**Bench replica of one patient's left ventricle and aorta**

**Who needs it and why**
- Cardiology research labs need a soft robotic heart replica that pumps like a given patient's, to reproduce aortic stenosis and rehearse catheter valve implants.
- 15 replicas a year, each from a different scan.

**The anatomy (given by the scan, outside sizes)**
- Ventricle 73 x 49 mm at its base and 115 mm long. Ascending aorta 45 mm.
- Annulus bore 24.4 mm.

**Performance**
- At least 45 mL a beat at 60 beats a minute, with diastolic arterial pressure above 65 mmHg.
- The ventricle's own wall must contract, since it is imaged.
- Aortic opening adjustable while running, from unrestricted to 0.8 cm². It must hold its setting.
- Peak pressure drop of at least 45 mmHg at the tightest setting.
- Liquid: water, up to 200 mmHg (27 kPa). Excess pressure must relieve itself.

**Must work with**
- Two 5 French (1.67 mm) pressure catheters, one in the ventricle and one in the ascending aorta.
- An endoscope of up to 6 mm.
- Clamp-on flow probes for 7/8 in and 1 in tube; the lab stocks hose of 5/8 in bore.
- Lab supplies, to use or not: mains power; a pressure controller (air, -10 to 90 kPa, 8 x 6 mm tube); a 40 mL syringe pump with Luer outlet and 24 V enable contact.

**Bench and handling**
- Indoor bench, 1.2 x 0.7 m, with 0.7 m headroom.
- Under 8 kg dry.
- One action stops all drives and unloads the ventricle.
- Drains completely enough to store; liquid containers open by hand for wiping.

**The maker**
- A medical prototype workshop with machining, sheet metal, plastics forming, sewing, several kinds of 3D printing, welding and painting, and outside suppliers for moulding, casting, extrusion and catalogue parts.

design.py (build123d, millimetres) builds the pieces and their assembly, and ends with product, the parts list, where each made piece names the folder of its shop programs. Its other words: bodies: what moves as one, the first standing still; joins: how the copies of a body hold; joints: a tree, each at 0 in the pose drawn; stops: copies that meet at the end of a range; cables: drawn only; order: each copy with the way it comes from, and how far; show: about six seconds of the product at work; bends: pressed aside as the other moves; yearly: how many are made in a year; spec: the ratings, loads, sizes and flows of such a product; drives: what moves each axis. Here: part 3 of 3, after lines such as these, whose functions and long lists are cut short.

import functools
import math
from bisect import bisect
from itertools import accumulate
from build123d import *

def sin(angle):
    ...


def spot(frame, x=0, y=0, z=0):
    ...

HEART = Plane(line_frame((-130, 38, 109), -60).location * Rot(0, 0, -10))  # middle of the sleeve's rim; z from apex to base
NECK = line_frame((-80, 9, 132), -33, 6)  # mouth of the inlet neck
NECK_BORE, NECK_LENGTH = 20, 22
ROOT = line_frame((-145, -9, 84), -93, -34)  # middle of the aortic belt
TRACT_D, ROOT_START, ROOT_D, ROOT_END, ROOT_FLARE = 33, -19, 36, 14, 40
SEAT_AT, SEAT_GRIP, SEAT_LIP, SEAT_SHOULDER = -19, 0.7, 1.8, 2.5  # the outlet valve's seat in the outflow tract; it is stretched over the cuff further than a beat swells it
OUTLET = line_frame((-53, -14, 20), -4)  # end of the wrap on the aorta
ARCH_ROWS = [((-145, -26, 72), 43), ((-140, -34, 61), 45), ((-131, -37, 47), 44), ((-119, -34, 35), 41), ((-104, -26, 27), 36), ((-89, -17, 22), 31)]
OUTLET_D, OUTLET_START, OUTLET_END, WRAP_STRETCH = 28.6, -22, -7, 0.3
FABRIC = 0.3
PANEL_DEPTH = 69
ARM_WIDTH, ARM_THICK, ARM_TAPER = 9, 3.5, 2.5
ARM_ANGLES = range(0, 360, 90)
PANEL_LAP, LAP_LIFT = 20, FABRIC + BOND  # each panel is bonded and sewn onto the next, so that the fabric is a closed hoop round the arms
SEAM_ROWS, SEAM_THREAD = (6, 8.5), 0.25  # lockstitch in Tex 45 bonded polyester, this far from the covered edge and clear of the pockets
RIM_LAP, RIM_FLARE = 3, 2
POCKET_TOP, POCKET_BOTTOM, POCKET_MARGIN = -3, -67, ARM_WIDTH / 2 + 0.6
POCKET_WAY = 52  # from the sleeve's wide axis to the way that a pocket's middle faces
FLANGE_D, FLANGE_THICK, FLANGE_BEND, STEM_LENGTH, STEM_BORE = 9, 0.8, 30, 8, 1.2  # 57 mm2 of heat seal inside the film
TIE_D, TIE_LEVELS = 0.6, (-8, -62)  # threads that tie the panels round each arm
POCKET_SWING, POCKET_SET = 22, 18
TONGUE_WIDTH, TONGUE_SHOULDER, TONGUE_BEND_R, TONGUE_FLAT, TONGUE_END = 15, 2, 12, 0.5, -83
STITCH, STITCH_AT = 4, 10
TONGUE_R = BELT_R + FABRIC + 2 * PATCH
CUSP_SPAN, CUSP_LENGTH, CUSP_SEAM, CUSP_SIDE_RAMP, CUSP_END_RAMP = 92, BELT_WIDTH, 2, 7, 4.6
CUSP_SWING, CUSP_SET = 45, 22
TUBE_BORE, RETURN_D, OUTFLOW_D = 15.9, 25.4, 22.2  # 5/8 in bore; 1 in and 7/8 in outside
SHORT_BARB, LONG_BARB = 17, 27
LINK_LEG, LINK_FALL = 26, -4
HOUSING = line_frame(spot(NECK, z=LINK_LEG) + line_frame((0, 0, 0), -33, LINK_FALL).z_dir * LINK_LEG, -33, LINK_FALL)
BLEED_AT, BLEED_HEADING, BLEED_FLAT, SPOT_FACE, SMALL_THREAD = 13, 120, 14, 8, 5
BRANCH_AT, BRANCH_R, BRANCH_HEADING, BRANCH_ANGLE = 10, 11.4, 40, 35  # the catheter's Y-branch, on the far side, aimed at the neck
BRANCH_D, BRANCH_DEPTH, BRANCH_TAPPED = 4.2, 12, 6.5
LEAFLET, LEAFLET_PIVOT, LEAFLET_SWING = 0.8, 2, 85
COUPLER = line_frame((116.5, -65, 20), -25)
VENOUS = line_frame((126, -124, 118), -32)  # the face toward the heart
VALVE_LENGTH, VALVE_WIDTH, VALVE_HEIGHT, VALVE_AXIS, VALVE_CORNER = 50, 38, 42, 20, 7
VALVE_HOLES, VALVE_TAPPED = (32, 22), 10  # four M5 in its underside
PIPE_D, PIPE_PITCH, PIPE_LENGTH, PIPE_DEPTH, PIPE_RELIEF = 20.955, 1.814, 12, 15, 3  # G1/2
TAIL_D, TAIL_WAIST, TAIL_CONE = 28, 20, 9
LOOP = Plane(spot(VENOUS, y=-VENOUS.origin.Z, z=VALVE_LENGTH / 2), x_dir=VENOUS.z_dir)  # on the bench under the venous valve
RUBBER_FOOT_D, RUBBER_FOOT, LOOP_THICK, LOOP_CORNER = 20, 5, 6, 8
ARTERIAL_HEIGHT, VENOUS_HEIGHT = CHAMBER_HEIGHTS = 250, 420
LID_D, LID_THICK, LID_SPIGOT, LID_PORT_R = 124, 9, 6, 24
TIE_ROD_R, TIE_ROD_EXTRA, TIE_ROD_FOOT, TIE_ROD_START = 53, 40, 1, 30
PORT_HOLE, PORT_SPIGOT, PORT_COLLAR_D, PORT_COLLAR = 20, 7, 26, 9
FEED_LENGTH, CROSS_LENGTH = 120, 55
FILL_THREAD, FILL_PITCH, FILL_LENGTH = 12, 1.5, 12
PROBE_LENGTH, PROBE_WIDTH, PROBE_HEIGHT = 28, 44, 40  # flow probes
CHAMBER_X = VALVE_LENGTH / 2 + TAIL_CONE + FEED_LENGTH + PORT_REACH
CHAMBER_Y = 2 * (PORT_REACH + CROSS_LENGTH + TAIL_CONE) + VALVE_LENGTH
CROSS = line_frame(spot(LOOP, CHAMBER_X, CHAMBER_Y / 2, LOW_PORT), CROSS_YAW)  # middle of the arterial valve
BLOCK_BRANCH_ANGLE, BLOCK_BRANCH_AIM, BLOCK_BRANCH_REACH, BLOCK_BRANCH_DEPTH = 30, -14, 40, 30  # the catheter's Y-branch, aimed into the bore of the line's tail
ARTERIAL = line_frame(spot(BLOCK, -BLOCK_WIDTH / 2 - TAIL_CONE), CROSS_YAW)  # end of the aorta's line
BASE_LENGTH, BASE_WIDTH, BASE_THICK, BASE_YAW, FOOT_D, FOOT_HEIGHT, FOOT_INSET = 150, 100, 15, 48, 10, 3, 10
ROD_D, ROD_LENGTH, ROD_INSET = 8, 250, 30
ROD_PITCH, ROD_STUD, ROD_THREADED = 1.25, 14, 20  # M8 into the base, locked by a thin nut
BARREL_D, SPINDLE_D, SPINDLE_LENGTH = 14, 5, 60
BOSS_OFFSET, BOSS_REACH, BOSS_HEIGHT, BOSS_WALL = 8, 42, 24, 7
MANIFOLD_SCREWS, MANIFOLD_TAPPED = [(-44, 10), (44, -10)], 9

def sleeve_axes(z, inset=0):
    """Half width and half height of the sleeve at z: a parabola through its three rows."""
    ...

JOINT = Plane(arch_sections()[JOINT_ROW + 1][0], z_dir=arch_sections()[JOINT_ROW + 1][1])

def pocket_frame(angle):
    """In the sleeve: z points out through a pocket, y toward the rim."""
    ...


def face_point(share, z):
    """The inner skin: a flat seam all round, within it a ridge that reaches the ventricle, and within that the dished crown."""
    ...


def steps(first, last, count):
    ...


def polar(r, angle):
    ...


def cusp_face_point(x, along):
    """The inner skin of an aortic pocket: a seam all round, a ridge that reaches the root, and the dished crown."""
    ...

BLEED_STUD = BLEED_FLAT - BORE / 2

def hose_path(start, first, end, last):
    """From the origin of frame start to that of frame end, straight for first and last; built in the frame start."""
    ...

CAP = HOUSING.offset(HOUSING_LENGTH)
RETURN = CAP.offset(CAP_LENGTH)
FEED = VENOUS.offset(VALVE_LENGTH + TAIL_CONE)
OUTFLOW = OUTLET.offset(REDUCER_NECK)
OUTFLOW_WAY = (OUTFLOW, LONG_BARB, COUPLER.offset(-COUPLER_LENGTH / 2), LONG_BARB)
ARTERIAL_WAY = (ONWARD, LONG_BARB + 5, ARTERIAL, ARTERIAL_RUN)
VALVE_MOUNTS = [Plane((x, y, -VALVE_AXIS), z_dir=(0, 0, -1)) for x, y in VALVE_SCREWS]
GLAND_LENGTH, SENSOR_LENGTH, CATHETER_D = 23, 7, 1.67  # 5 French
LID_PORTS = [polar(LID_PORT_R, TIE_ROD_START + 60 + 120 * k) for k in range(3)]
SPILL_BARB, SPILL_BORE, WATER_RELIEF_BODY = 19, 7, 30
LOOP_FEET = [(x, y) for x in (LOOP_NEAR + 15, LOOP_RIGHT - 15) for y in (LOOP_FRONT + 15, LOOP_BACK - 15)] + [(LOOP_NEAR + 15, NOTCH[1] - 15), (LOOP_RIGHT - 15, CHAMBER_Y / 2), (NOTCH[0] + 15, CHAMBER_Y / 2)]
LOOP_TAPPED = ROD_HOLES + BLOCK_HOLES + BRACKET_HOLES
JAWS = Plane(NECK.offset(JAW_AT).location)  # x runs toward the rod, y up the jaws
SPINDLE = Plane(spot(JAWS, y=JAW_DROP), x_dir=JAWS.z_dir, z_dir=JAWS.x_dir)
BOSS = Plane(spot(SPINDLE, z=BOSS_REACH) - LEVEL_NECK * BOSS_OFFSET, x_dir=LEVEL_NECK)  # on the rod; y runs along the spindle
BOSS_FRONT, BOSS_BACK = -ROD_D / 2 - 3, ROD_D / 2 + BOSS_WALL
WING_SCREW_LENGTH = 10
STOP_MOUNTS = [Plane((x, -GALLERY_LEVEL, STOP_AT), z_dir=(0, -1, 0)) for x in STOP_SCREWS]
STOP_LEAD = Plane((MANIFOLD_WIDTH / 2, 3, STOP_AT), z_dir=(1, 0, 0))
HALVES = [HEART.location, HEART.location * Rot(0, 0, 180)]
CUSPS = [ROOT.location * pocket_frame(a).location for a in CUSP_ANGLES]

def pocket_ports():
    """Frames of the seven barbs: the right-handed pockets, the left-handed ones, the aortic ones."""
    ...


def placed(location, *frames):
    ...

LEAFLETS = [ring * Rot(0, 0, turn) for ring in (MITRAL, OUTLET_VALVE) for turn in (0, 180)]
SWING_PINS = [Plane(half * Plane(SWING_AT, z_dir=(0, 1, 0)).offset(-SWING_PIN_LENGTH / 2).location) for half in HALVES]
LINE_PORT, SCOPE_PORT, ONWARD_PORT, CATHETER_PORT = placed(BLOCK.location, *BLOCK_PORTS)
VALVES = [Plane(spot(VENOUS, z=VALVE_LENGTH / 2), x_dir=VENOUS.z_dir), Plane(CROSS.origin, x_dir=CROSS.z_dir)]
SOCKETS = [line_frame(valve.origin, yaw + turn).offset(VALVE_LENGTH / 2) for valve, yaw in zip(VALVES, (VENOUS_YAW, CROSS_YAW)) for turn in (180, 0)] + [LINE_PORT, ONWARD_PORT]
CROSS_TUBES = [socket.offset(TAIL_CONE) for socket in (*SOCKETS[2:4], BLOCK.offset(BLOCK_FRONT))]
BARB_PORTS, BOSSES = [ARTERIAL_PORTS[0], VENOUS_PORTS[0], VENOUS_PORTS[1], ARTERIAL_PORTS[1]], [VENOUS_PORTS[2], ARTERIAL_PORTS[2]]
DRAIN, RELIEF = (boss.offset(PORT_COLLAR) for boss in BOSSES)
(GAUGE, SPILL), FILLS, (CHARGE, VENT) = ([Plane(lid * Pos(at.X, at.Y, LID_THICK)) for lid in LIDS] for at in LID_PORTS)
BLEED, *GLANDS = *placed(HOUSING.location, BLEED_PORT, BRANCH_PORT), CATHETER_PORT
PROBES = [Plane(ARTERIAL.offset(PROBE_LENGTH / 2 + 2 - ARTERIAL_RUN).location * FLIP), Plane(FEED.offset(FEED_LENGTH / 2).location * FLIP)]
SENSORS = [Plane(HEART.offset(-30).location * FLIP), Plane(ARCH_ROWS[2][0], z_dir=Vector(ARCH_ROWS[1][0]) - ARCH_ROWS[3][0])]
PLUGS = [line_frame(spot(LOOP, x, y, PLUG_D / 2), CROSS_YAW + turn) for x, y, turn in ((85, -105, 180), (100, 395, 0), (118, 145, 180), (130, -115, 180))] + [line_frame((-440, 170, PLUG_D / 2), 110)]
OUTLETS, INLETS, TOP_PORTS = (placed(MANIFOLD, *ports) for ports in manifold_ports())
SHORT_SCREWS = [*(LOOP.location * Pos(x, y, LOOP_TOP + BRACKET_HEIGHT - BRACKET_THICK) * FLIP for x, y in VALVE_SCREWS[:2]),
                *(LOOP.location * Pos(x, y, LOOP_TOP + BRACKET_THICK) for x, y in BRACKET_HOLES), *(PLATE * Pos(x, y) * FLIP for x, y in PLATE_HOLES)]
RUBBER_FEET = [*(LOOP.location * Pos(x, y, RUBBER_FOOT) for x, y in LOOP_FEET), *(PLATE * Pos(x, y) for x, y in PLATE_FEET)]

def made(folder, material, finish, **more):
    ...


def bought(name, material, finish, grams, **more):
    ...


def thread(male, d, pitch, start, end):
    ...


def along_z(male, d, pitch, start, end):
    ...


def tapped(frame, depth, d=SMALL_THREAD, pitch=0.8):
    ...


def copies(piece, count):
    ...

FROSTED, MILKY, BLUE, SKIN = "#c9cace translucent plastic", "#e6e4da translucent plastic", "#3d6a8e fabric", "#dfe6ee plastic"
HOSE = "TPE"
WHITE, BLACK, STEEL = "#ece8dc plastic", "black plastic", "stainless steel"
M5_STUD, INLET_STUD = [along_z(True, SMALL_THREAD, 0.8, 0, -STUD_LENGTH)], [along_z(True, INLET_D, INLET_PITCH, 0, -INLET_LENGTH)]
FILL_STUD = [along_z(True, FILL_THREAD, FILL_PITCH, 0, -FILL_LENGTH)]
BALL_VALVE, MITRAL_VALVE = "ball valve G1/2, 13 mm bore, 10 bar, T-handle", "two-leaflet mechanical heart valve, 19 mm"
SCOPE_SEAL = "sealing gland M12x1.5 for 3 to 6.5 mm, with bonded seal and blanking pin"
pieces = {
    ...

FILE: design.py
    "Blanking pin": bought(SCOPE_SEAL, "PA6", "red plastic", 1),
    "Reducer": made("reducer", "copolyester", "#dfe0e2 translucent plastic"),
    "Line coupler": bought("hose joiner for 5/8 in hose", "PP", "#eeeae4 translucent plastic", 7),
    "Outlet wrap": bought("self-fusing silicone tape 25 mm", "silicone", "#dcdee3 translucent plastic", 3),
    "Gland seal": bought("white polyurethane sealant", "rubber", "#f2f1f4 plastic", 1),
    "Link binding": bought("waxed polyester twine 0.9 mm", "fabric", "#4a4440 fabric", 0.1),
    "Link tube": bought("soft PVC hose 5/8 x 1 in", HOSE, MILKY, 19, tube=RETURN_D),
    "Return tube": bought("soft PVC hose 5/8 x 1 in", HOSE, MILKY, 54, tube=RETURN_D),
    "Feed tube": bought("soft PVC hose 5/8 x 1 in", HOSE, MILKY, 42, tube=RETURN_D),
    "Outflow tube": bought("soft PVC hose 5/8 x 7/8 in", HOSE, "clear", 38, tube=OUTFLOW_D),
    "Arterial tube": bought("soft PVC hose 5/8 x 7/8 in", HOSE, "clear", 63, tube=OUTFLOW_D),
    "Cross tube": bought("soft PVC hose 5/8 x 7/8 in", HOSE, "clear", 12, tube=OUTFLOW_D),
    "Neck clamp": bought("worm-drive hose clamp 11-25", "stainless steel 304", STEEL, 8),
    "Outflow clamp": bought("worm-drive hose clamp 11-25", "stainless steel 304", STEEL, 8),
    "Return clamp": bought("worm-drive hose clamp 17-32", "stainless steel 304", STEEL, 8),
    "Valve tail": bought("hose tail G1/2 for 5/8 in hose, ISO 1179-2 stud", "stainless steel 316", STEEL, 50, threads=[along_z(True, PIPE_D, PIPE_PITCH, -PIPE_RELIEF, -PIPE_LENGTH)]),
    "Tail washer": bought("profile seal DIN 3869 for G1/2, 23.9 x 18.5 x 1.5", "rubber EPDM", "black rubber", 0.3),
    "Valve body": bought(BALL_VALVE, "PP", BLACK, 80, threads=[thread(False, PIPE_D, PIPE_PITCH, (way * VALVE_LENGTH / 2, 0, 0), (way * (VALVE_LENGTH / 2 - PIPE_DEPTH), 0, 0)) for way in (1, -1)]
                         + [tapped(mount, VALVE_TAPPED) for mount in VALVE_MOUNTS]),
    "Valve ball": bought(BALL_VALVE, "PP", BLACK, 22),
    "Catheter gland": bought("Tuohy-Borst catheter gland, 5 French, M5 with sealing washer", "PC", "white plastic", 0.7, threads=M5_STUD),
    "Bleed valve": bought("bleed valve with screw cap, long M5 stud with sealing washer", "PC", "white plastic", 0.7, threads=[along_z(True, SMALL_THREAD, 0.8, 0, -BLEED_STUD)]),
    "Pressure sensor": bought("tip of a 5 French pressure catheter", "stainless steel 316", STEEL, 0.1),
    "Outflow probe": bought("clamp-on ultrasonic flow probe for 7/8 in tube", "ABS", "dark grey plastic", 60),
    "Return probe": bought("clamp-on ultrasonic flow probe for 1 in tube", "ABS", "dark grey plastic", 60),
    "Lead plug": bought("keyed round instrument plug", "PC", "grey plastic", 6),
    "Arterial chamber": made("arterial_chamber", "acrylic", "clear"),
    "Venous chamber": made("venous_chamber", "acrylic", "clear"),
    "Chamber floor": made("chamber_floor", "acrylic", "clear"),
    "Chamber lid": made("chamber_lid", "acrylic", "clear", threads=[tapped(Plane((at.X, at.Y, LID_THICK)), LID_THICK + LID_SPIGOT, FILL_THREAD, FILL_PITCH) for at in LID_PORTS]),
    "Lid seal": {"bought": "ORING 79x3"},
    "Chamber barb": made("chamber_barb", "copolyester", "clear"),
    "Plug boss": made("plug_boss", "acrylic", "clear", threads=[along_z(False, FILL_THREAD, FILL_PITCH, PORT_COLLAR, -PORT_SPIGOT)]),

    "Fill plug": bought("thumb plug M12x1.5 with bonded seal", "PA6", "white plastic", 4, threads=FILL_STUD),
    "Drain coupling": bought("self-closing drain coupling M12x1.5 with bonded seal", "acetal (POM)", "white plastic", 7, threads=FILL_STUD),
    "Charge valve": bought("Luer-opened air valve M12x1.5 with bonded seal", "PC", "white plastic", 3, threads=FILL_STUD),
    "Water relief": bought("relief valve M12x1.5 with bonded seal, 20 kPa, barb for 3/8 in hose", "PP", "white plastic", 9, threads=FILL_STUD),
    "Spill barb": bought("barb M12x1.5 with bonded seal, for 3/8 in hose", "PP", "white plastic", 3, threads=FILL_STUD),
    "Breather": bought("open breather plug M12x1.5 with dust cap", "PA6", "black plastic", 3, threads=FILL_STUD),
    "Gauge": bought("pressure gauge 40 mm, 0 to 300 mmHg, M12x1.5 with bonded seal", "stainless steel 316", STEEL, 65, threads=FILL_STUD),
    "Loop base": made("loop_base", "aluminium 6061-T6", "aluminium", threads=[tapped(Plane((x, y, LOOP_THICK)), LOOP_THICK) for x, y in LOOP_TAPPED]),
    "Valve bracket": made("valve_bracket", "aluminium 5052-H32", "aluminium"),
    "Valve pad": made("valve_pad", "aluminium 6061-T6", "aluminium"),
    "Short screw": {"bought": "ISO7380 M5x10"},
    "Pad screw": {"bought": "ISO7380 M5x20"},
    "Block screw": {"bought": "ISO4762 M5x55"},
    "Tie rod": {"bought": f"ROD M5x{ARTERIAL_HEIGHT + TIE_ROD_EXTRA}"},
    "Long tie rod": {"bought": f"ROD M5x{VENOUS_HEIGHT + TIE_ROD_EXTRA}"},
    "Tie nut": {"bought": "ISO4035 M5"},
    "Thumb nut": {"bought": "DIN466 M5"},
    "Rubber foot": {"bought": "FOOT 20x5"},
    "Stand base": bought("retort stand base 150 x 100, tapped M8", "mild steel S235", "#26282b paint", 1760, threads=[tapped(Plane((ROD_INSET - BASE_LENGTH / 2, 0, BASE_THICK)), BASE_THICK, ROD_D, ROD_PITCH)]),
    "Foot": {"bought": "FOOT 10x3"},
    "Stand rod": bought("retort stand rod 8 x 250, M8 end", "stainless steel 303", STEEL, 104, threads=[along_z(True, ROD_D, ROD_PITCH, ROD_THREADED - ROD_STUD, -ROD_STUD)]),
    "Rod nut": {"bought": "ISO4035 M8"},
    "Boss head": made("boss_head", "aluminium 6061-T6", "black anodised", threads=[tapped(Plane.ZX.offset(BOSS_BACK), BOSS_WALL), thread(False, SPINDLE_D, 0.8, (BOSS_OFFSET, BOSS_FRONT, 0), (BOSS_OFFSET, BOSS_BACK, 0))]),
    "Wing screw": bought("wing screw DIN 316 M5x10", "stainless steel 304", STEEL, 6, threads=[along_z(True, SMALL_THREAD, 0.8, 0, -WING_SCREW_LENGTH)]),
    "Spindle": {"bought": "ISO4017 M5x60"},
    "Lock nut": {"bought": "ISO4032 M5"},
    "Jaw": made("jaw", "spring steel", "black paint"),
    "Jaw barrel": made("jaw_barrel", "stainless steel 303", STEEL),
    "Wing nut": {"bought": "DIN315 M5"},
    "Manifold plate": made("manifold_plate", "aluminium 5052-H32", "aluminium"),
    "Manifold": made("manifold", "aluminium 6061-T6", "clear anodised aluminium"),
    "Manifold barb": bought("barb M5 for 1/16 in tube", "brass", "nickel", 1.7, threads=M5_STUD),
    "Luer inlet": bought("female Luer fitting G1/8, 6% taper", "PC", "white plastic", 1, threads=INLET_STUD),
    "Relief valve": bought("full-lift relief valve G1/8, 5 mm seat, 100 kPa", "brass", "brass", 20, threads=INLET_STUD),
    "Liquid relief": bought("relief valve M5 for water, 50 kPa", "stainless steel 316", STEEL, 10, threads=M5_STUD),
    "Stop valve": bought("latching 3/2 mushroom valve with break contact 24 V 1 A, 4 mm orifice, swivel G1/8 outlet, 8 mm push-in inlet", "PA6", "red plastic", 35, threads=INLET_STUD + [tapped(mount, MANIFOLD_TAPPED) for mount in STOP_MOUNTS]),
}

# Each pocket: its axis, inner skin, outer skin, backing, frame, and the point of its seam about which the inner skin swells inward.
SEAM = face_point(0.5, POCKET_BOTTOM + 1)
POCKETS = [(f"ventricle pocket {2 * k + n + 1}", f"Pocket face {hand}-{k + 1}", f"Pocket back {hand}-{k + 1}", f"Panel {hand}-{k + 1}", Plane(half * pocket_frame(90 - way * (90 - POCKET_WAY)).location), spot(Plane(half), way * SEAM.X, SEAM.Y, SEAM.Z))
           for n, (hand, way) in enumerate((("right", 1), ("left", -1))) for k, half in enumerate(HALVES)]
HOOP = POCKETS[::2] + POCKETS[1::2]  # anticlockwise round the sleeve
CUSP_POCKETS = [(f"aortic pocket {k + 1}", f"Cusp face-{k + 1}", f"Cusp back-{k + 1}", "Belt-1", Plane(place), spot(Plane(place), *cusp_face_point(0, (CUSP_SEAM - CUSP_LENGTH) / 2))) for k, place in enumerate(CUSPS)]
ALL_POCKETS, PORTS, BARBS, BEADS = POCKETS + CUSP_POCKETS, pocket_ports(), copies("Pocket barb", 7), copies("Port bead", 7)
PATCHES = copies("Hook patch", 2) + copies("Loop patch", 2)
VALVE_NAMES, LEAFLET_NAMES = ["venous valve", "arterial valve"], [f"{valve} leaflet {k}" for valve in ("inlet", "outlet") for k in (1, 2)]
LEAFLET_COPIES, RINGS = copies("Mitral leaflet", 2) + copies("Outlet leaflet", 2), 2 * ["Mitral ring-1"] + 2 * ["Outlet ring-1"]

joints = [{"name": name, "type": "hinge", "on": "frame", "moves": name, "at": seam, "axis": -frame.x_dir, "range": [0, swing], "flexes": face}
          for group, swing in ((POCKETS, POCKET_SWING), (CUSP_POCKETS, CUSP_SWING)) for name, face, _, _, frame, seam in group]
joints += [{"name": name, "type": "hinge", "on": "frame", "moves": name, "at": spot(Plane(place), LEAFLET_PIVOT), "axis": Plane(place).y_dir, "range": [0, LEAFLET_SWING], "holds_by": "load"} for name, place in zip(LEAFLET_NAMES, LEAFLETS)]
joints += [{"name": name, "type": "hinge", "on": "frame", "moves": name, "at": frame.origin, "axis": [0, 0, 1], "range": [0, 90], "holds_by": [f"Valve ball-{k + 1}", f"Valve body-{k + 1}"]} for k, (name, frame) in enumerate(zip(VALVE_NAMES, VALVES))]

# Pressure times the first moment of a pocket's area about its seam: 75 cm3 at 55 and 90 kPa; 11 cm3 at 37 and 50 kPa. The pockets of a sleeve share one supply and move as one.
drives = [{"joint": name, "by": [back, face], "rated": 4.1, "peak": 6.8, "speed": 60} for name, face, back, *_ in POCKETS]
drives += [{"joint": name, "by": [back, face], "rated": 0.4, "peak": 0.55, "speed": 6, "brake": True} for name, face, back, *_ in CUSP_POCKETS]  # 3.5 mL/s; the brake is the syringe pump's lead screw

LOOP_FOOT_COPIES, PLATE_FOOT_COPIES = copies("Rubber foot", len(LOOP_FEET)), copies("Rubber foot", len(RUBBER_FEET))[len(LOOP_FEET):]
joins = [
    ["Aorta-1", "Ventricle-1", "glue"], ["Reducer-1", "Aorta-1", "glue"],
    ["Outlet wrap-1", "Aorta-1", "press"],  # the tape is wound on stretched, and fuses to itself
    *[[face, back, "weld"] for _, face, back, *_ in ALL_POCKETS],  # heat-sealed
    *[[back, backing, "weld"] for _, _, back, backing, *_ in ALL_POCKETS],  # heat-sealed to the fabric's coat, which is of the film's plastic
    *[[barb, pocket[2], "weld"] for barb, pocket in zip(BARBS, ALL_POCKETS)],  # by its flange
    *[[bead, other, "glue"] for bead, barb, pocket in zip(BEADS, BARBS, ALL_POCKETS) for other in (barb, pocket[3])],
    *[[HOOP[k - 1][3], pocket[3], how] for k, pocket in enumerate(HOOP) for how in ("glue", "sew")],  # polyurethane contact adhesive over the whole lap
    *[[pocket[3], arm, "glue"] for pocket, arm in zip(HOOP, ("Swing arm-1", "Skeleton-1", "Swing arm-2", "Skeleton-1"))],  # it only keeps each arm under its seam
    *[[pin, "Skeleton-1", "glue"] for pin in copies("Swing pin", 2)],
    *[["Rim band-1", pocket[3], "sew"] for pocket in POCKETS],  # by hand, between the arms and above the pockets
    *[[patch, "Belt-1", "sew"] for patch in PATCHES],
    ["Belt-1", "Ventricle-1", "tie"],  # it bears on the root through its pockets, and the hook and loop patches close it
    ["Neck coupler-1", "Ventricle-1", "press"], ["Neck clamp-1", "Ventricle-1", "clamp"], ["Gland seal-1", "Valve housing-1", "glue"],
    ["Outlet ring-1", "Ventricle-1", "press"], ["Link binding-1", "Link tube-1", "tie"],
    *[[tube, end, "press"] for tube, ends in (("Link tube-1", ("Neck coupler-1", "Valve housing-1")), ("Return tube-1", ("Valve cap-1", "Valve tail-1")), ("Feed tube-1", ("Valve tail-2", "Chamber barb-2")),
                                              ("Outflow tube-1", ("Reducer-1", "Line coupler-1")), ("Arterial tube-1", ("Line coupler-1", "Valve tail-5")),
                                              ("Cross tube-1", ("Valve tail-3", "Chamber barb-3")), ("Cross tube-2", ("Valve tail-4", "Chamber barb-4")),
                                              ("Cross tube-3", ("Valve tail-6", "Chamber barb-1"))) for end in ends],
    *[[clamp, tube, "clamp"] for tube, clamps in (("Return tube-1", ("Return clamp-1", "Return clamp-2")), ("Feed tube-1", ("Return clamp-3", "Return clamp-4", "Return probe-1")),
                                                  ("Outflow tube-1", ("Outflow clamp-1",)), ("Arterial tube-1", ("Outflow clamp-2", "Outflow probe-1")),
                                                  *((f"Cross tube-{k}", (f"Outflow clamp-{2 * k + 1}", f"Outflow clamp-{2 * k + 2}")) for k in (1, 2, 3))) for clamp in clamps],
    ["Blanking pin-1", "Scope gland-1", "press"],  # in the gland's rubber ring
    *[[part, "Arterial chamber-1", "glue"] for part in ("Chamber floor-1", "Chamber barb-1", "Chamber barb-4", "Plug boss-2")],  # two-part acrylic cement
    *[[part, "Venous chamber-1", "glue"] for part in ("Chamber floor-2", "Chamber barb-2", "Chamber barb-3", "Plug boss-1")],
    *[[foot, "Stand base-1", "glue"] for foot in copies("Foot", 4)],
    *[[foot, "Loop base-1" if foot in LOOP_FOOT_COPIES else "Manifold plate-1", "glue"] for foot in LOOP_FOOT_COPIES + PLATE_FOOT_COPIES],
]


def on(frame, z=0, x=0, y=0, way=1):
    """A cable's point in a frame, running along its z."""
    return ["frame", spot(frame, x, y, z), frame.z_dir * way]


def free(at, way):
    return ["frame", list(at), Vector(way).normalized()]


def upstream(way):
    path = way[0].location * hose_path(*way)
    return [free(path @ share, -(path % share)) for share in steps(1, 0, 8)]


def seam_point(angle, along, z, lift):
    """On the seam at that heading, so far from its covered edge, and lift above the sleeve's inside."""
    reach, across = sleeve_axes(z, -lift)[::-1 if angle % 180 else 1]
    side = along - ARM_WIDTH / 2
    return spot(HEART, *spot(pocket_frame(angle), side, z, reach * math.sqrt(1 - (side / across) ** 2)))


def tie(angle, z):
    """What shows of a thread round an arm: it comes out of the fabric at one side, crosses the seam and goes in at the other."""
    frame = placed(HEART.location, pocket_frame(angle))[0]
    return [free(seam_point(angle, (ARM_WIDTH + way * (ARM_WIDTH + TIE_D)) / 2, z, LAP_LIFT + lift), frame.x_dir - frame.z_dir * way / 2) for way, lift in ((-1, FABRIC / 2), (0, FABRIC + TIE_D / 2), (1, FABRIC / 2))]


def seam_row(angle, along):
    """A row of stitches through both layers of a lap, from the foot to the rim band, under which it is back-tacked."""
    lift = LAP_LIFT + FABRIC + SEAM_THREAD / 2
    return [free(seam_point(angle, along, z, lift), seam_point(angle, along, z + 1, lift) - seam_point(angle, along, z - 1, lift)) for z in steps(1 - PANEL_DEPTH, -RIM_LAP, 4)]


def stitch(way):
    """One stroke of the cross stitch at the tongue's end."""
    frame = placed(ROOT.location, pocket_frame(TONGUE_END + STITCH_AT).offset(TONGUE_R + FABRIC + TIE_D / 2))[0]
    return [free(spot(frame, end * STITCH / 2, way * end * STITCH / 2), frame.x_dir + frame.y_dir * way) for end in (-1, 1)]


MANIFOLD_BARB_END = 8
TUBE_ROUTES = [
    [((-124, 117, 135), (-0.1, 1, -0.1)), ((-190, 138, 95), (-0.8, 0, -0.6)), ((-245, 102, 25), (-0.7, -0.3, -0.5))],
    [((-205, 57, 68), (-0.9, 0, -0.4)), ((-245, 60, 48), (-0.6, 0, -0.8))],
    [((-192, 86, 147), (-0.4, 0.9, -0.3)), ((-195, 112, 100), (-0.5, 0.2, -0.8)), ((-250, 80, 30), (-0.5, -0.3, -0.8))],
    [((-142, 102, 52), (-0.6, 0.2, -0.7)), ((-200, 100, 36), (-1, -0.1, -0.1)), ((-250, 90, 24), (-1, -0.2, -0.3))],
    [((-192, -19, 105), (-1, 0.2, 0)), ((-234, 0, 85), (-0.6, 0.3, -0.7)), ((-260, 16, 32), (-0.4, 0.1, -0.9))],
    [((-158, 21, 46), (-0.9, 0.4, -0.1)), ((-184, 26, 58), (-0.7, 0.2, 0.7)), ((-201, 31, 78), (-0.7, 0.2, 0.7)), ((-236, 38, 78), (-0.7, 0, -0.7)), ((-257, 40, 32), (-0.4, 0, -0.9))],
    [((-101, 6, 64), (0.1, 0.7, -0.7)), ((-124, 24, 46), (-0.8, 0.4, -0.4)), ((-200, 30, 36), (-1, 0, -0.1)), ((-250, 30, 24), (-1, 0, -0.3))],
]
TUBE_OUTLETS = [3, 0, 1, 2, 4, 6, 5]

# Water: ventricle > outlet valve > narrowed root > aorta > outlet block > arterial chamber > arterial valve > open venous chamber > venous valve > inlet valve > ventricle.
# At 75 kPa, 60 beats a minute and a root of 0.8 cm2, 52 mL a beat go round at 115/76 mmHg in the arterial chamber. The aorta stays open to that chamber, and holds about 90 mmHg
# to the end of diastole; the water in its long line adds an overshoot of up to 40. The open outlet valve costs 7 mmHg, and is drawn out through the elastic neck when an implant is tried.
# The relief valve, under the arterial chamber's water line, spills into the open chamber at 24 to 25 kPa, and passes the whole flow at 27. Air is bled at the inlet valve's housing, the lines' highest point.
# Supplies; control box, syringe pump, flow console and catheter unit have cases of their own.
#   Air, -10 to 90 kPa: control box > 8 x 6 tube, 2 m at most > stop valve (shuts the supply, vents the sleeve) > gallery with relief valve (100 kPa) > four latex tubes > ventricle pockets.
#     The box's venturi empties the pockets between beats; the ventricle's catheter makes it vent them at 220 mmHg, whatever is shut or kinked.
#   Liquid, up to 40 mL: syringe pump > Luer inlet > gallery with relief valve (50 kPa) > three latex tubes > aortic pockets.
#   Stop, 24 V and 10 mA from the syringe pump's enable input: lead plug 5 > the stop valve's break contact.
#   Two 5 French pressure catheters, 5 V and 5 mA from the catheter unit: lead plugs 1 and 2 > glands on Y-branches > ventricle, ascending aorta.
#   Two flow probes, fed and read by the flow console: lead plugs 3 and 4.
cables = [{"d": 3.2, "finish": "#d8d2c4 rubber", "through": [on(port, STEM_LENGTH), *(free(*p) for p in route), on(OUTLETS[k], MANIFOLD_BARB_END, way=-1)]} for port, route, k in zip(PORTS, TUBE_ROUTES, TUBE_OUTLETS)]
STOP_GROMMET = placed(INLETS[0].location, STOP_LEAD)[0]
cables += [
    {"d": CATHETER_D, "finish": "black plastic", "through": [
        on(SENSORS[0], way=-1), on(NECK, -NECK_LENGTH), on(NECK, SHORT_BARB), free(spot(HOUSING, *polar(-3, BRANCH_HEADING)) - HOUSING.z_dir * (SHORT_BARB + 4), HOUSING.z_dir), on(GLANDS[0], -BRANCH_DEPTH), on(GLANDS[0], GLAND_LENGTH),
        free(spot(RETURN, 24, 16.5, 0), 3 * RETURN.z_dir - RETURN.y_dir), free(spot(RETURN, 22, 7, 20), 2 * RETURN.z_dir - RETURN.y_dir), on(RETURN, 60, 17), on(VENOUS, 0, 23),
        free(spot(LOOP, 35, 38, 90), LOOP.x_dir - LOOP.z_dir), free(spot(LOOP, 80, -10, 45), -2 * LOOP.y_dir - LOOP.z_dir), on(PLUGS[0])]},
    {"d": CATHETER_D, "finish": "white plastic", "through": [
        on(PLUGS[1], way=-1), on(GLANDS[1], GLAND_LENGTH, way=-1), on(GLANDS[1], -BLOCK_BRANCH_DEPTH, way=-1),
        on(LINE_PORT, TAIL_CONE / 2), *upstream(ARTERIAL_WAY)[1:], *upstream(OUTFLOW_WAY), on(OUTLET, OUTLET_START, way=-1),
        free(ARCH_ROWS[4][0], Vector(ARCH_ROWS[3][0]) - ARCH_ROWS[5][0]), on(SENSORS[1])]},
    *[{"d": 3.5, "finish": "grey rubber", "through": [free(spot(probe, PROBE_WIDTH / 2 + 8, -8), probe.x_dir), *between, on(plug)]}
      for probe, plug, between in zip(PROBES, PLUGS[2:], ([], [free(spot(LOOP, 110, -70, 60), -LOOP.z_dir)]))],
    {"d": 3.5, "finish": "grey rubber", "through": [on(STOP_GROMMET, 8), on(PLUGS[4])]},
    {"d": 12.7, "finish": "clear", "through": [on(RELIEF, WATER_RELIEF_BODY + SPILL_BARB), free(spot(LOOP, CHAMBER_X + 165, CHAMBER_Y - 15, 105), 3 * LOOP.z_dir - LOOP.y_dir),
                                               free(spot(SPILL, 20, 70, 82), -LOOP.x_dir - 3 * LOOP.y_dir), on(SPILL, SPILL_BARB, way=-1)]},
    *[{"d": TIE_D, "finish": "black fabric", "through": tie(angle, z)} for angle in ARM_ANGLES for z in TIE_LEVELS],
    *[{"d": SEAM_THREAD, "finish": BLUE, "through": seam_row(angle, along)} for angle in ARM_ANGLES for along in SEAM_ROWS],
    *[{"d": TIE_D, "finish": "black fabric", "through": stitch(way)} for way in (1, -1)],
]


def put(*names, way=None, travel=40):
    return {"put": list(names)} if way is None else {"put": list(names), "from": way, "travel": travel}


def fed_in(k, inner, *points):
    """A catheter's tip, pushed in through its gland, from that depth on along the lumen; points run from its place outward."""
    tip, gland = SENSORS[k], GLANDS[k]
    points = [spot(tip, z=SENSOR_LENGTH / 2), *points, spot(gland, z=-inner), spot(gland, z=2 * GLAND_LENGTH)]
    return {"put": [f"Pressure sensor-{k + 1}"], "turn": {"at": points[0], "axis": gland.z_dir.cross(tip.z_dir).normalized(), "angle": tip.z_dir.get_angle(-gland.z_dir)},
            "path": [Vector(far) - Vector(near) for near, far in zip(points, points[1:])]}


def group(name, *within):
    return {"group": name, "steps": list(within)}


def poured(*names):
    return {"put": list(names), "in_place": "poured"}


def tail(k):
    """With its seal, which is stretched over the thread first."""
    return group(f"tail {k + 1}", put(f"Valve tail-{k + 1}"), put(f"Tail washer-{k + 1}", way=-SOCKETS[k].z_dir))


def chamber(name, k, barbs, in_lid, boss, in_boss):
    return [group(f"lid {k}", put(f"Chamber lid-{k}"), put(f"Lid seal-{k}", way=DOWN), put(f"Fill plug-{k}", *in_lid, way=UP)),
            group(name.lower(), put(f"Chamber floor-{k}"), put(f"{name}-1", way=UP), *[put(f"Chamber barb-{n + 1}", way=BARB_PORTS[n].z_dir) for n in barbs],
                  *[put(part, way=BOSSES[boss].z_dir) for part in (f"Plug boss-{boss + 1}", in_boss)], put(f"@lid {k}", way=UP))]


UP, DOWN = Vector(0, 0, 1), Vector(0, 0, -1)
SHORT = copies("Short screw", len(SHORT_SCREWS))
order = [
    # Each outer skin is sealed to its fabric, and takes its port, while a tool can still reach it from inside.
    *[group(name, put(panel), put(back, way=-frame.z_dir), put(barb, way=-port.z_dir, travel=15), put(face, way=-frame.z_dir), poured(bead)) for (name, face, back, panel, frame, _), barb, bead, port in zip(POCKETS, BARBS, BEADS, PORTS)],
    # The hoop is sewn before anything stiff is in it. Pressed flat, it is drawn down over the two fixed arms; the swing arms then go in from its rim.
    group("hoop", put(f"@{HOOP[-1][0]}"), *[put(f"@{pocket[0]}", way=pocket[4].z_dir) for pocket in HOOP[-2::-1]], put("Rim band-1", way=HEART.z_dir)),
    group("ventricle sleeve", put("Skeleton-1"), put("@hoop", way=HEART.z_dir, travel=95), put(*copies("Swing arm", 2), way=HEART.z_dir, travel=80),
          *[put(f"Swing pin-{k + 1}", way=pin.z_dir) for k, pin in enumerate(SWING_PINS)]),
    group("aortic sleeve", put("Belt-1"), *[put(patch, way=ROOT.z_dir) for patch in PATCHES], *[put(pocket[2], way=ROOT.z_dir) for pocket in CUSP_POCKETS],
          *[put(barb, way=-port.z_dir, travel=15) for barb, port in zip(BARBS[4:], PORTS[4:])], *[{"put": [face], "path": [-1.5 * frame.z_dir, 40 * ROOT.z_dir]} for _, face, _, _, frame, _ in CUSP_POCKETS], poured(*BEADS[4:])),
    group("aorta", put("Aorta-1"), put("Reducer-1", way=OUTLET.z_dir), {"put": ["Outlet wrap-1"], "in_place": "wound"}),
    group("valve cap", put("Valve cap-1"), put("Cap seal-1", way=-CAP.z_dir)),
    *[tail(k) for k in range(len(SOCKETS))],
    group("inlet valve", put("Valve housing-1"), put("Mitral ring-1", *LEAFLET_COPIES[:2], way=HOUSING.z_dir), put("@valve cap", way=HOUSING.z_dir),
          put("Catheter gland-1", way=GLANDS[0].z_dir), put("Bleed valve-1", way=BLEED.z_dir)),
    group("outlet block", put("Outlet block-1"), put("@tail 5", way=LINE_PORT.z_dir), put("@tail 6", way=ONWARD_PORT.z_dir),
          put("Catheter gland-2", way=GLANDS[1].z_dir), put("Scope gland-1", "Blanking pin-1", way=SCOPE_PORT.z_dir)),
    group("return tube", put("Return tube-1"), put("Return clamp-1", way=-RETURN.z_dir), put("Return clamp-2", way=VENOUS.z_dir)),
    group("outflow tube", put("Outflow tube-1"), put("Outflow clamp-1", way=-OUTFLOW.z_dir)),
    # The probes clip on with their lids open, at any time
    group("arterial tube", put("Arterial tube-1"), put("Outflow probe-1", way=ARTERIAL.z_dir, travel=70), put("Outflow clamp-2", way=ARTERIAL.z_dir)),
    group("feed tube", put("Feed tube-1"), put("Return probe-1", way=FEED.z_dir, travel=80), put("Return clamp-3", way=-FEED.z_dir), put("Return clamp-4", way=FEED.z_dir)),
    *[group(f"cross tube {k + 1}", put(f"Cross tube-{k + 1}"), put(f"Outflow clamp-{2 * k + 3}", way=-tube.z_dir), put(f"Outflow clamp-{2 * k + 4}", way=tube.z_dir)) for k, tube in enumerate(CROSS_TUBES)],
    *[group(name, put(f"Valve body-{k + 1}", f"Valve ball-{k + 1}"), *[put(f"@tail {n + 1}", way=SOCKETS[n].z_dir) for n in (2 * k, 2 * k + 1)], *mount)
      for k, (name, mount) in enumerate(zip(VALVE_NAMES, ([put("Valve bracket-1", way=DOWN), put(*SHORT[:2], way=DOWN, travel=15)], [])))],
    *chamber("Arterial chamber", 1, (0, 3), ("Charge valve-1", "Gauge-1"), 1, "Water relief-1"),
    *chamber("Venous chamber", 2, (1, 2), ("Breather-1", "Spill barb-1"), 0, "Drain coupling-1"),
    group("loop base", put("Loop base-1"), put(*LOOP_FOOT_COPIES, way=DOWN)),
    group("far end", put("@venous chamber"), *[put(name, way=CROSS.z_dir) for name in ("@cross tube 1", "@arterial valve", "@cross tube 2", "@arterial chamber")],
          *[put(name, way=-VENOUS.z_dir) for name in ("@cross tube 3", "@outlet block", "@feed tube", "@venous valve")],
          put("Valve pad-1", way=DOWN), put("@loop base", way=DOWN), put(*copies("Pad screw", 4), way=DOWN), put(*SHORT[2:4], way=UP, travel=15), put(*copies("Block screw", 2), way=UP, travel=60),
          *[put(*copies(rod, 3), way=UP, travel=height + TIE_ROD_EXTRA) for rod, height in zip(("Tie rod", "Long tie rod"), CHAMBER_HEIGHTS)], put(*copies("Tie nut", 6), way=DOWN), put(*copies("Thumb nut", 6), way=UP)),
    # The outlet valve goes in on its holder through the open lap, before the aorta is bonded on.
    group("heart", put("Ventricle-1"), {"put": ["Outlet ring-1", *LEAFLET_COPIES[2:]], "path": [ROOT.z_dir * (ROOT_END - SEAT_AT), JOINT.origin - spot(ROOT, z=ROOT_END), JOINT.z_dir * 40]},
          put("@ventricle sleeve", way=-HEART.z_dir, travel=95), put("@aorta", way=JOINT.z_dir), {"put": ["@aortic sleeve"], "in_place": "wound"},
          put("Neck clamp-1", way=NECK.z_dir), put("Neck coupler-1", way=NECK.z_dir),
          put("Link tube-1", way=NECK.z_dir), put("@inlet valve", way=HOUSING.z_dir), {"put": ["Link binding-1"], "in_place": "tied"}, poured("Gland seal-1"),
          put("@outflow tube", way=OUTLET.z_dir), put("Line coupler-1", way=COUPLER.z_dir)),
    group("rod", put("Stand rod-1"), put("Rod nut-1", way=DOWN)),
    group("stand", put("Stand base-1"), put(*copies("Foot", 4), way=DOWN), put("@rod", way=UP), put("Boss head-1", way=UP, travel=120), put("Wing screw-1", way=BOSS.y_dir)),
    group("manifold", put("Manifold-1"), put(*copies("Manifold barb", 7), way=OUTLETS[0].z_dir), put("Stop valve-1", way=INLETS[0].z_dir), put("Luer inlet-1", way=INLETS[1].z_dir), put("Relief valve-1", "Liquid relief-1", way=UP),
          put("Manifold plate-1", way=DOWN), put(*SHORT[4:], way=DOWN), put(*PLATE_FOOT_COPIES, way=DOWN)),
    put("@far end"), put("@return tube", way=-VENOUS.z_dir), put("@arterial tube", way=-ARTERIAL.z_dir),
    put("@heart", way=-(HOUSING.z_dir + COUPLER.z_dir).normalized()), put("@stand", way=BOSS.y_dir, travel=80),
    put("Jaw-1", way=JAWS.x_dir, travel=15), put("Jaw barrel-1", way=UP), put("Jaw-2", way=-JAWS.x_dir, travel=15), put("Wing nut-1", way=UP), put("Lock nut-1", way=UP), put("Spindle-1", way=-SPINDLE.z_dir, travel=70),
    fed_in(0, BRANCH_R / sin(BRANCH_ANGLE), spot(NECK, z=-2 * NECK_LENGTH), spot(NECK, z=LINK_LEG)),
    fed_in(1, BLOCK_BRANCH_REACH, *(centre for centre, _ in ARCH_ROWS[3:]), spot(OUTLET, z=OUTLET_START), *(point[1] for way in (OUTFLOW_WAY, ARTERIAL_WAY) for point in upstream(way)[::-1])),
    put("@manifold", way=UP), put(*copies("Lead plug", len(PLUGS)), way=UP, travel=15),
]


def beat(first, last):
    """One second, while the syringe pump narrows the root from the share first of its setting to last."""
    return [{"move": {**{p[0]: POCKET_SET * squeezed for p in POCKETS}, **{name: LEAFLET_SWING * (squeezed if name in LEAFLET_NAMES[2:] else 1 - squeezed) for name in LEAFLET_NAMES},
                      **{p[0]: CUSP_SET * share for p in CUSP_POCKETS}}, "seconds": seconds}
            for squeezed, seconds, share in ((1, 0.4, first + 0.4 * (last - first)), (0, 0.6, last))]


product = {
    "name": "Soft robotic left ventricle and aorta",
    "yearly": 15,
    "pieces": pieces,
    "bodies": {"frame": ["Stand base-1"], **{name: [face] for name, face, *_ in ALL_POCKETS}, **{name: [copy] for name, copy in zip(LEAFLET_NAMES + VALVE_NAMES, LEAFLET_COPIES + copies("Valve ball", 2))}},
    "joins": joins,
    "joints": joints,
    "drives": drives,
    "stops": [{"joint": name, "at": at, "between": [f"Valve ball-{k + 1}", f"Valve body-{k + 1}"]} for k, name in enumerate(VALVE_NAMES) for at in (0, 90)]
             + [{"joint": name, "at": at, "between": [leaflet, ring]} for name, leaflet, ring in zip(LEAFLET_NAMES, LEAFLET_COPIES, RINGS) for at in (0, LEAFLET_SWING)],
    "bends": [["Ventricle-1", p[1]] for p in ALL_POCKETS],
    "cables": cables,
    "order": order,
    "show": [{"move": {"arterial valve": 50, "venous valve": 20}, "seconds": 1}, *(half for k in range(5) for half in beat(k / 5, (k + 1) / 5)), *beat(1, 1)],
    "spec": {
        "grams": 4200 + 1950,  # estimated, dry, with stand and chambers; and the two base plates with their feet, bracket, tie rods and screws
        "loads": [{"in": "Arterial chamber-1", "bar": 0.3}, {"in": "Valve housing-1", "bar": 0.3}, {"in": "Outlet block-1", "bar": 0.3}, {"in": "Manifold-1", "bar": 1}],
        "flows": [
            {"of": "water", "bar": 0.3, "in": spot(FEED, z=FEED_LENGTH), "out": spot(CROSS_TUBES[2], z=CROSS_LENGTH), "open": {"venous valve": 0, **{name: LEAFLET_SWING for name in LEAFLET_NAMES}},
             "shut": {name: 90 for name in VALVE_NAMES}, "bore": 6},  # a ring: it takes both valves to part it
            {"of": "water", "bar": 0.3, "in": SOCKETS[3].origin, "out": SOCKETS[2].origin, "open": {"arterial valve": 0}, "shut": {"arterial valve": 90}, "bore": 12},
            *[{"of": "air" if k < 4 else "water", "bar": 0.9 if k < 4 else 0.5, "in": spot(port, z=STEM_LENGTH - 1), "out": spot(port, z=-3), "bore": 1} for k, port in enumerate(PORTS)],
        ],
    },
}
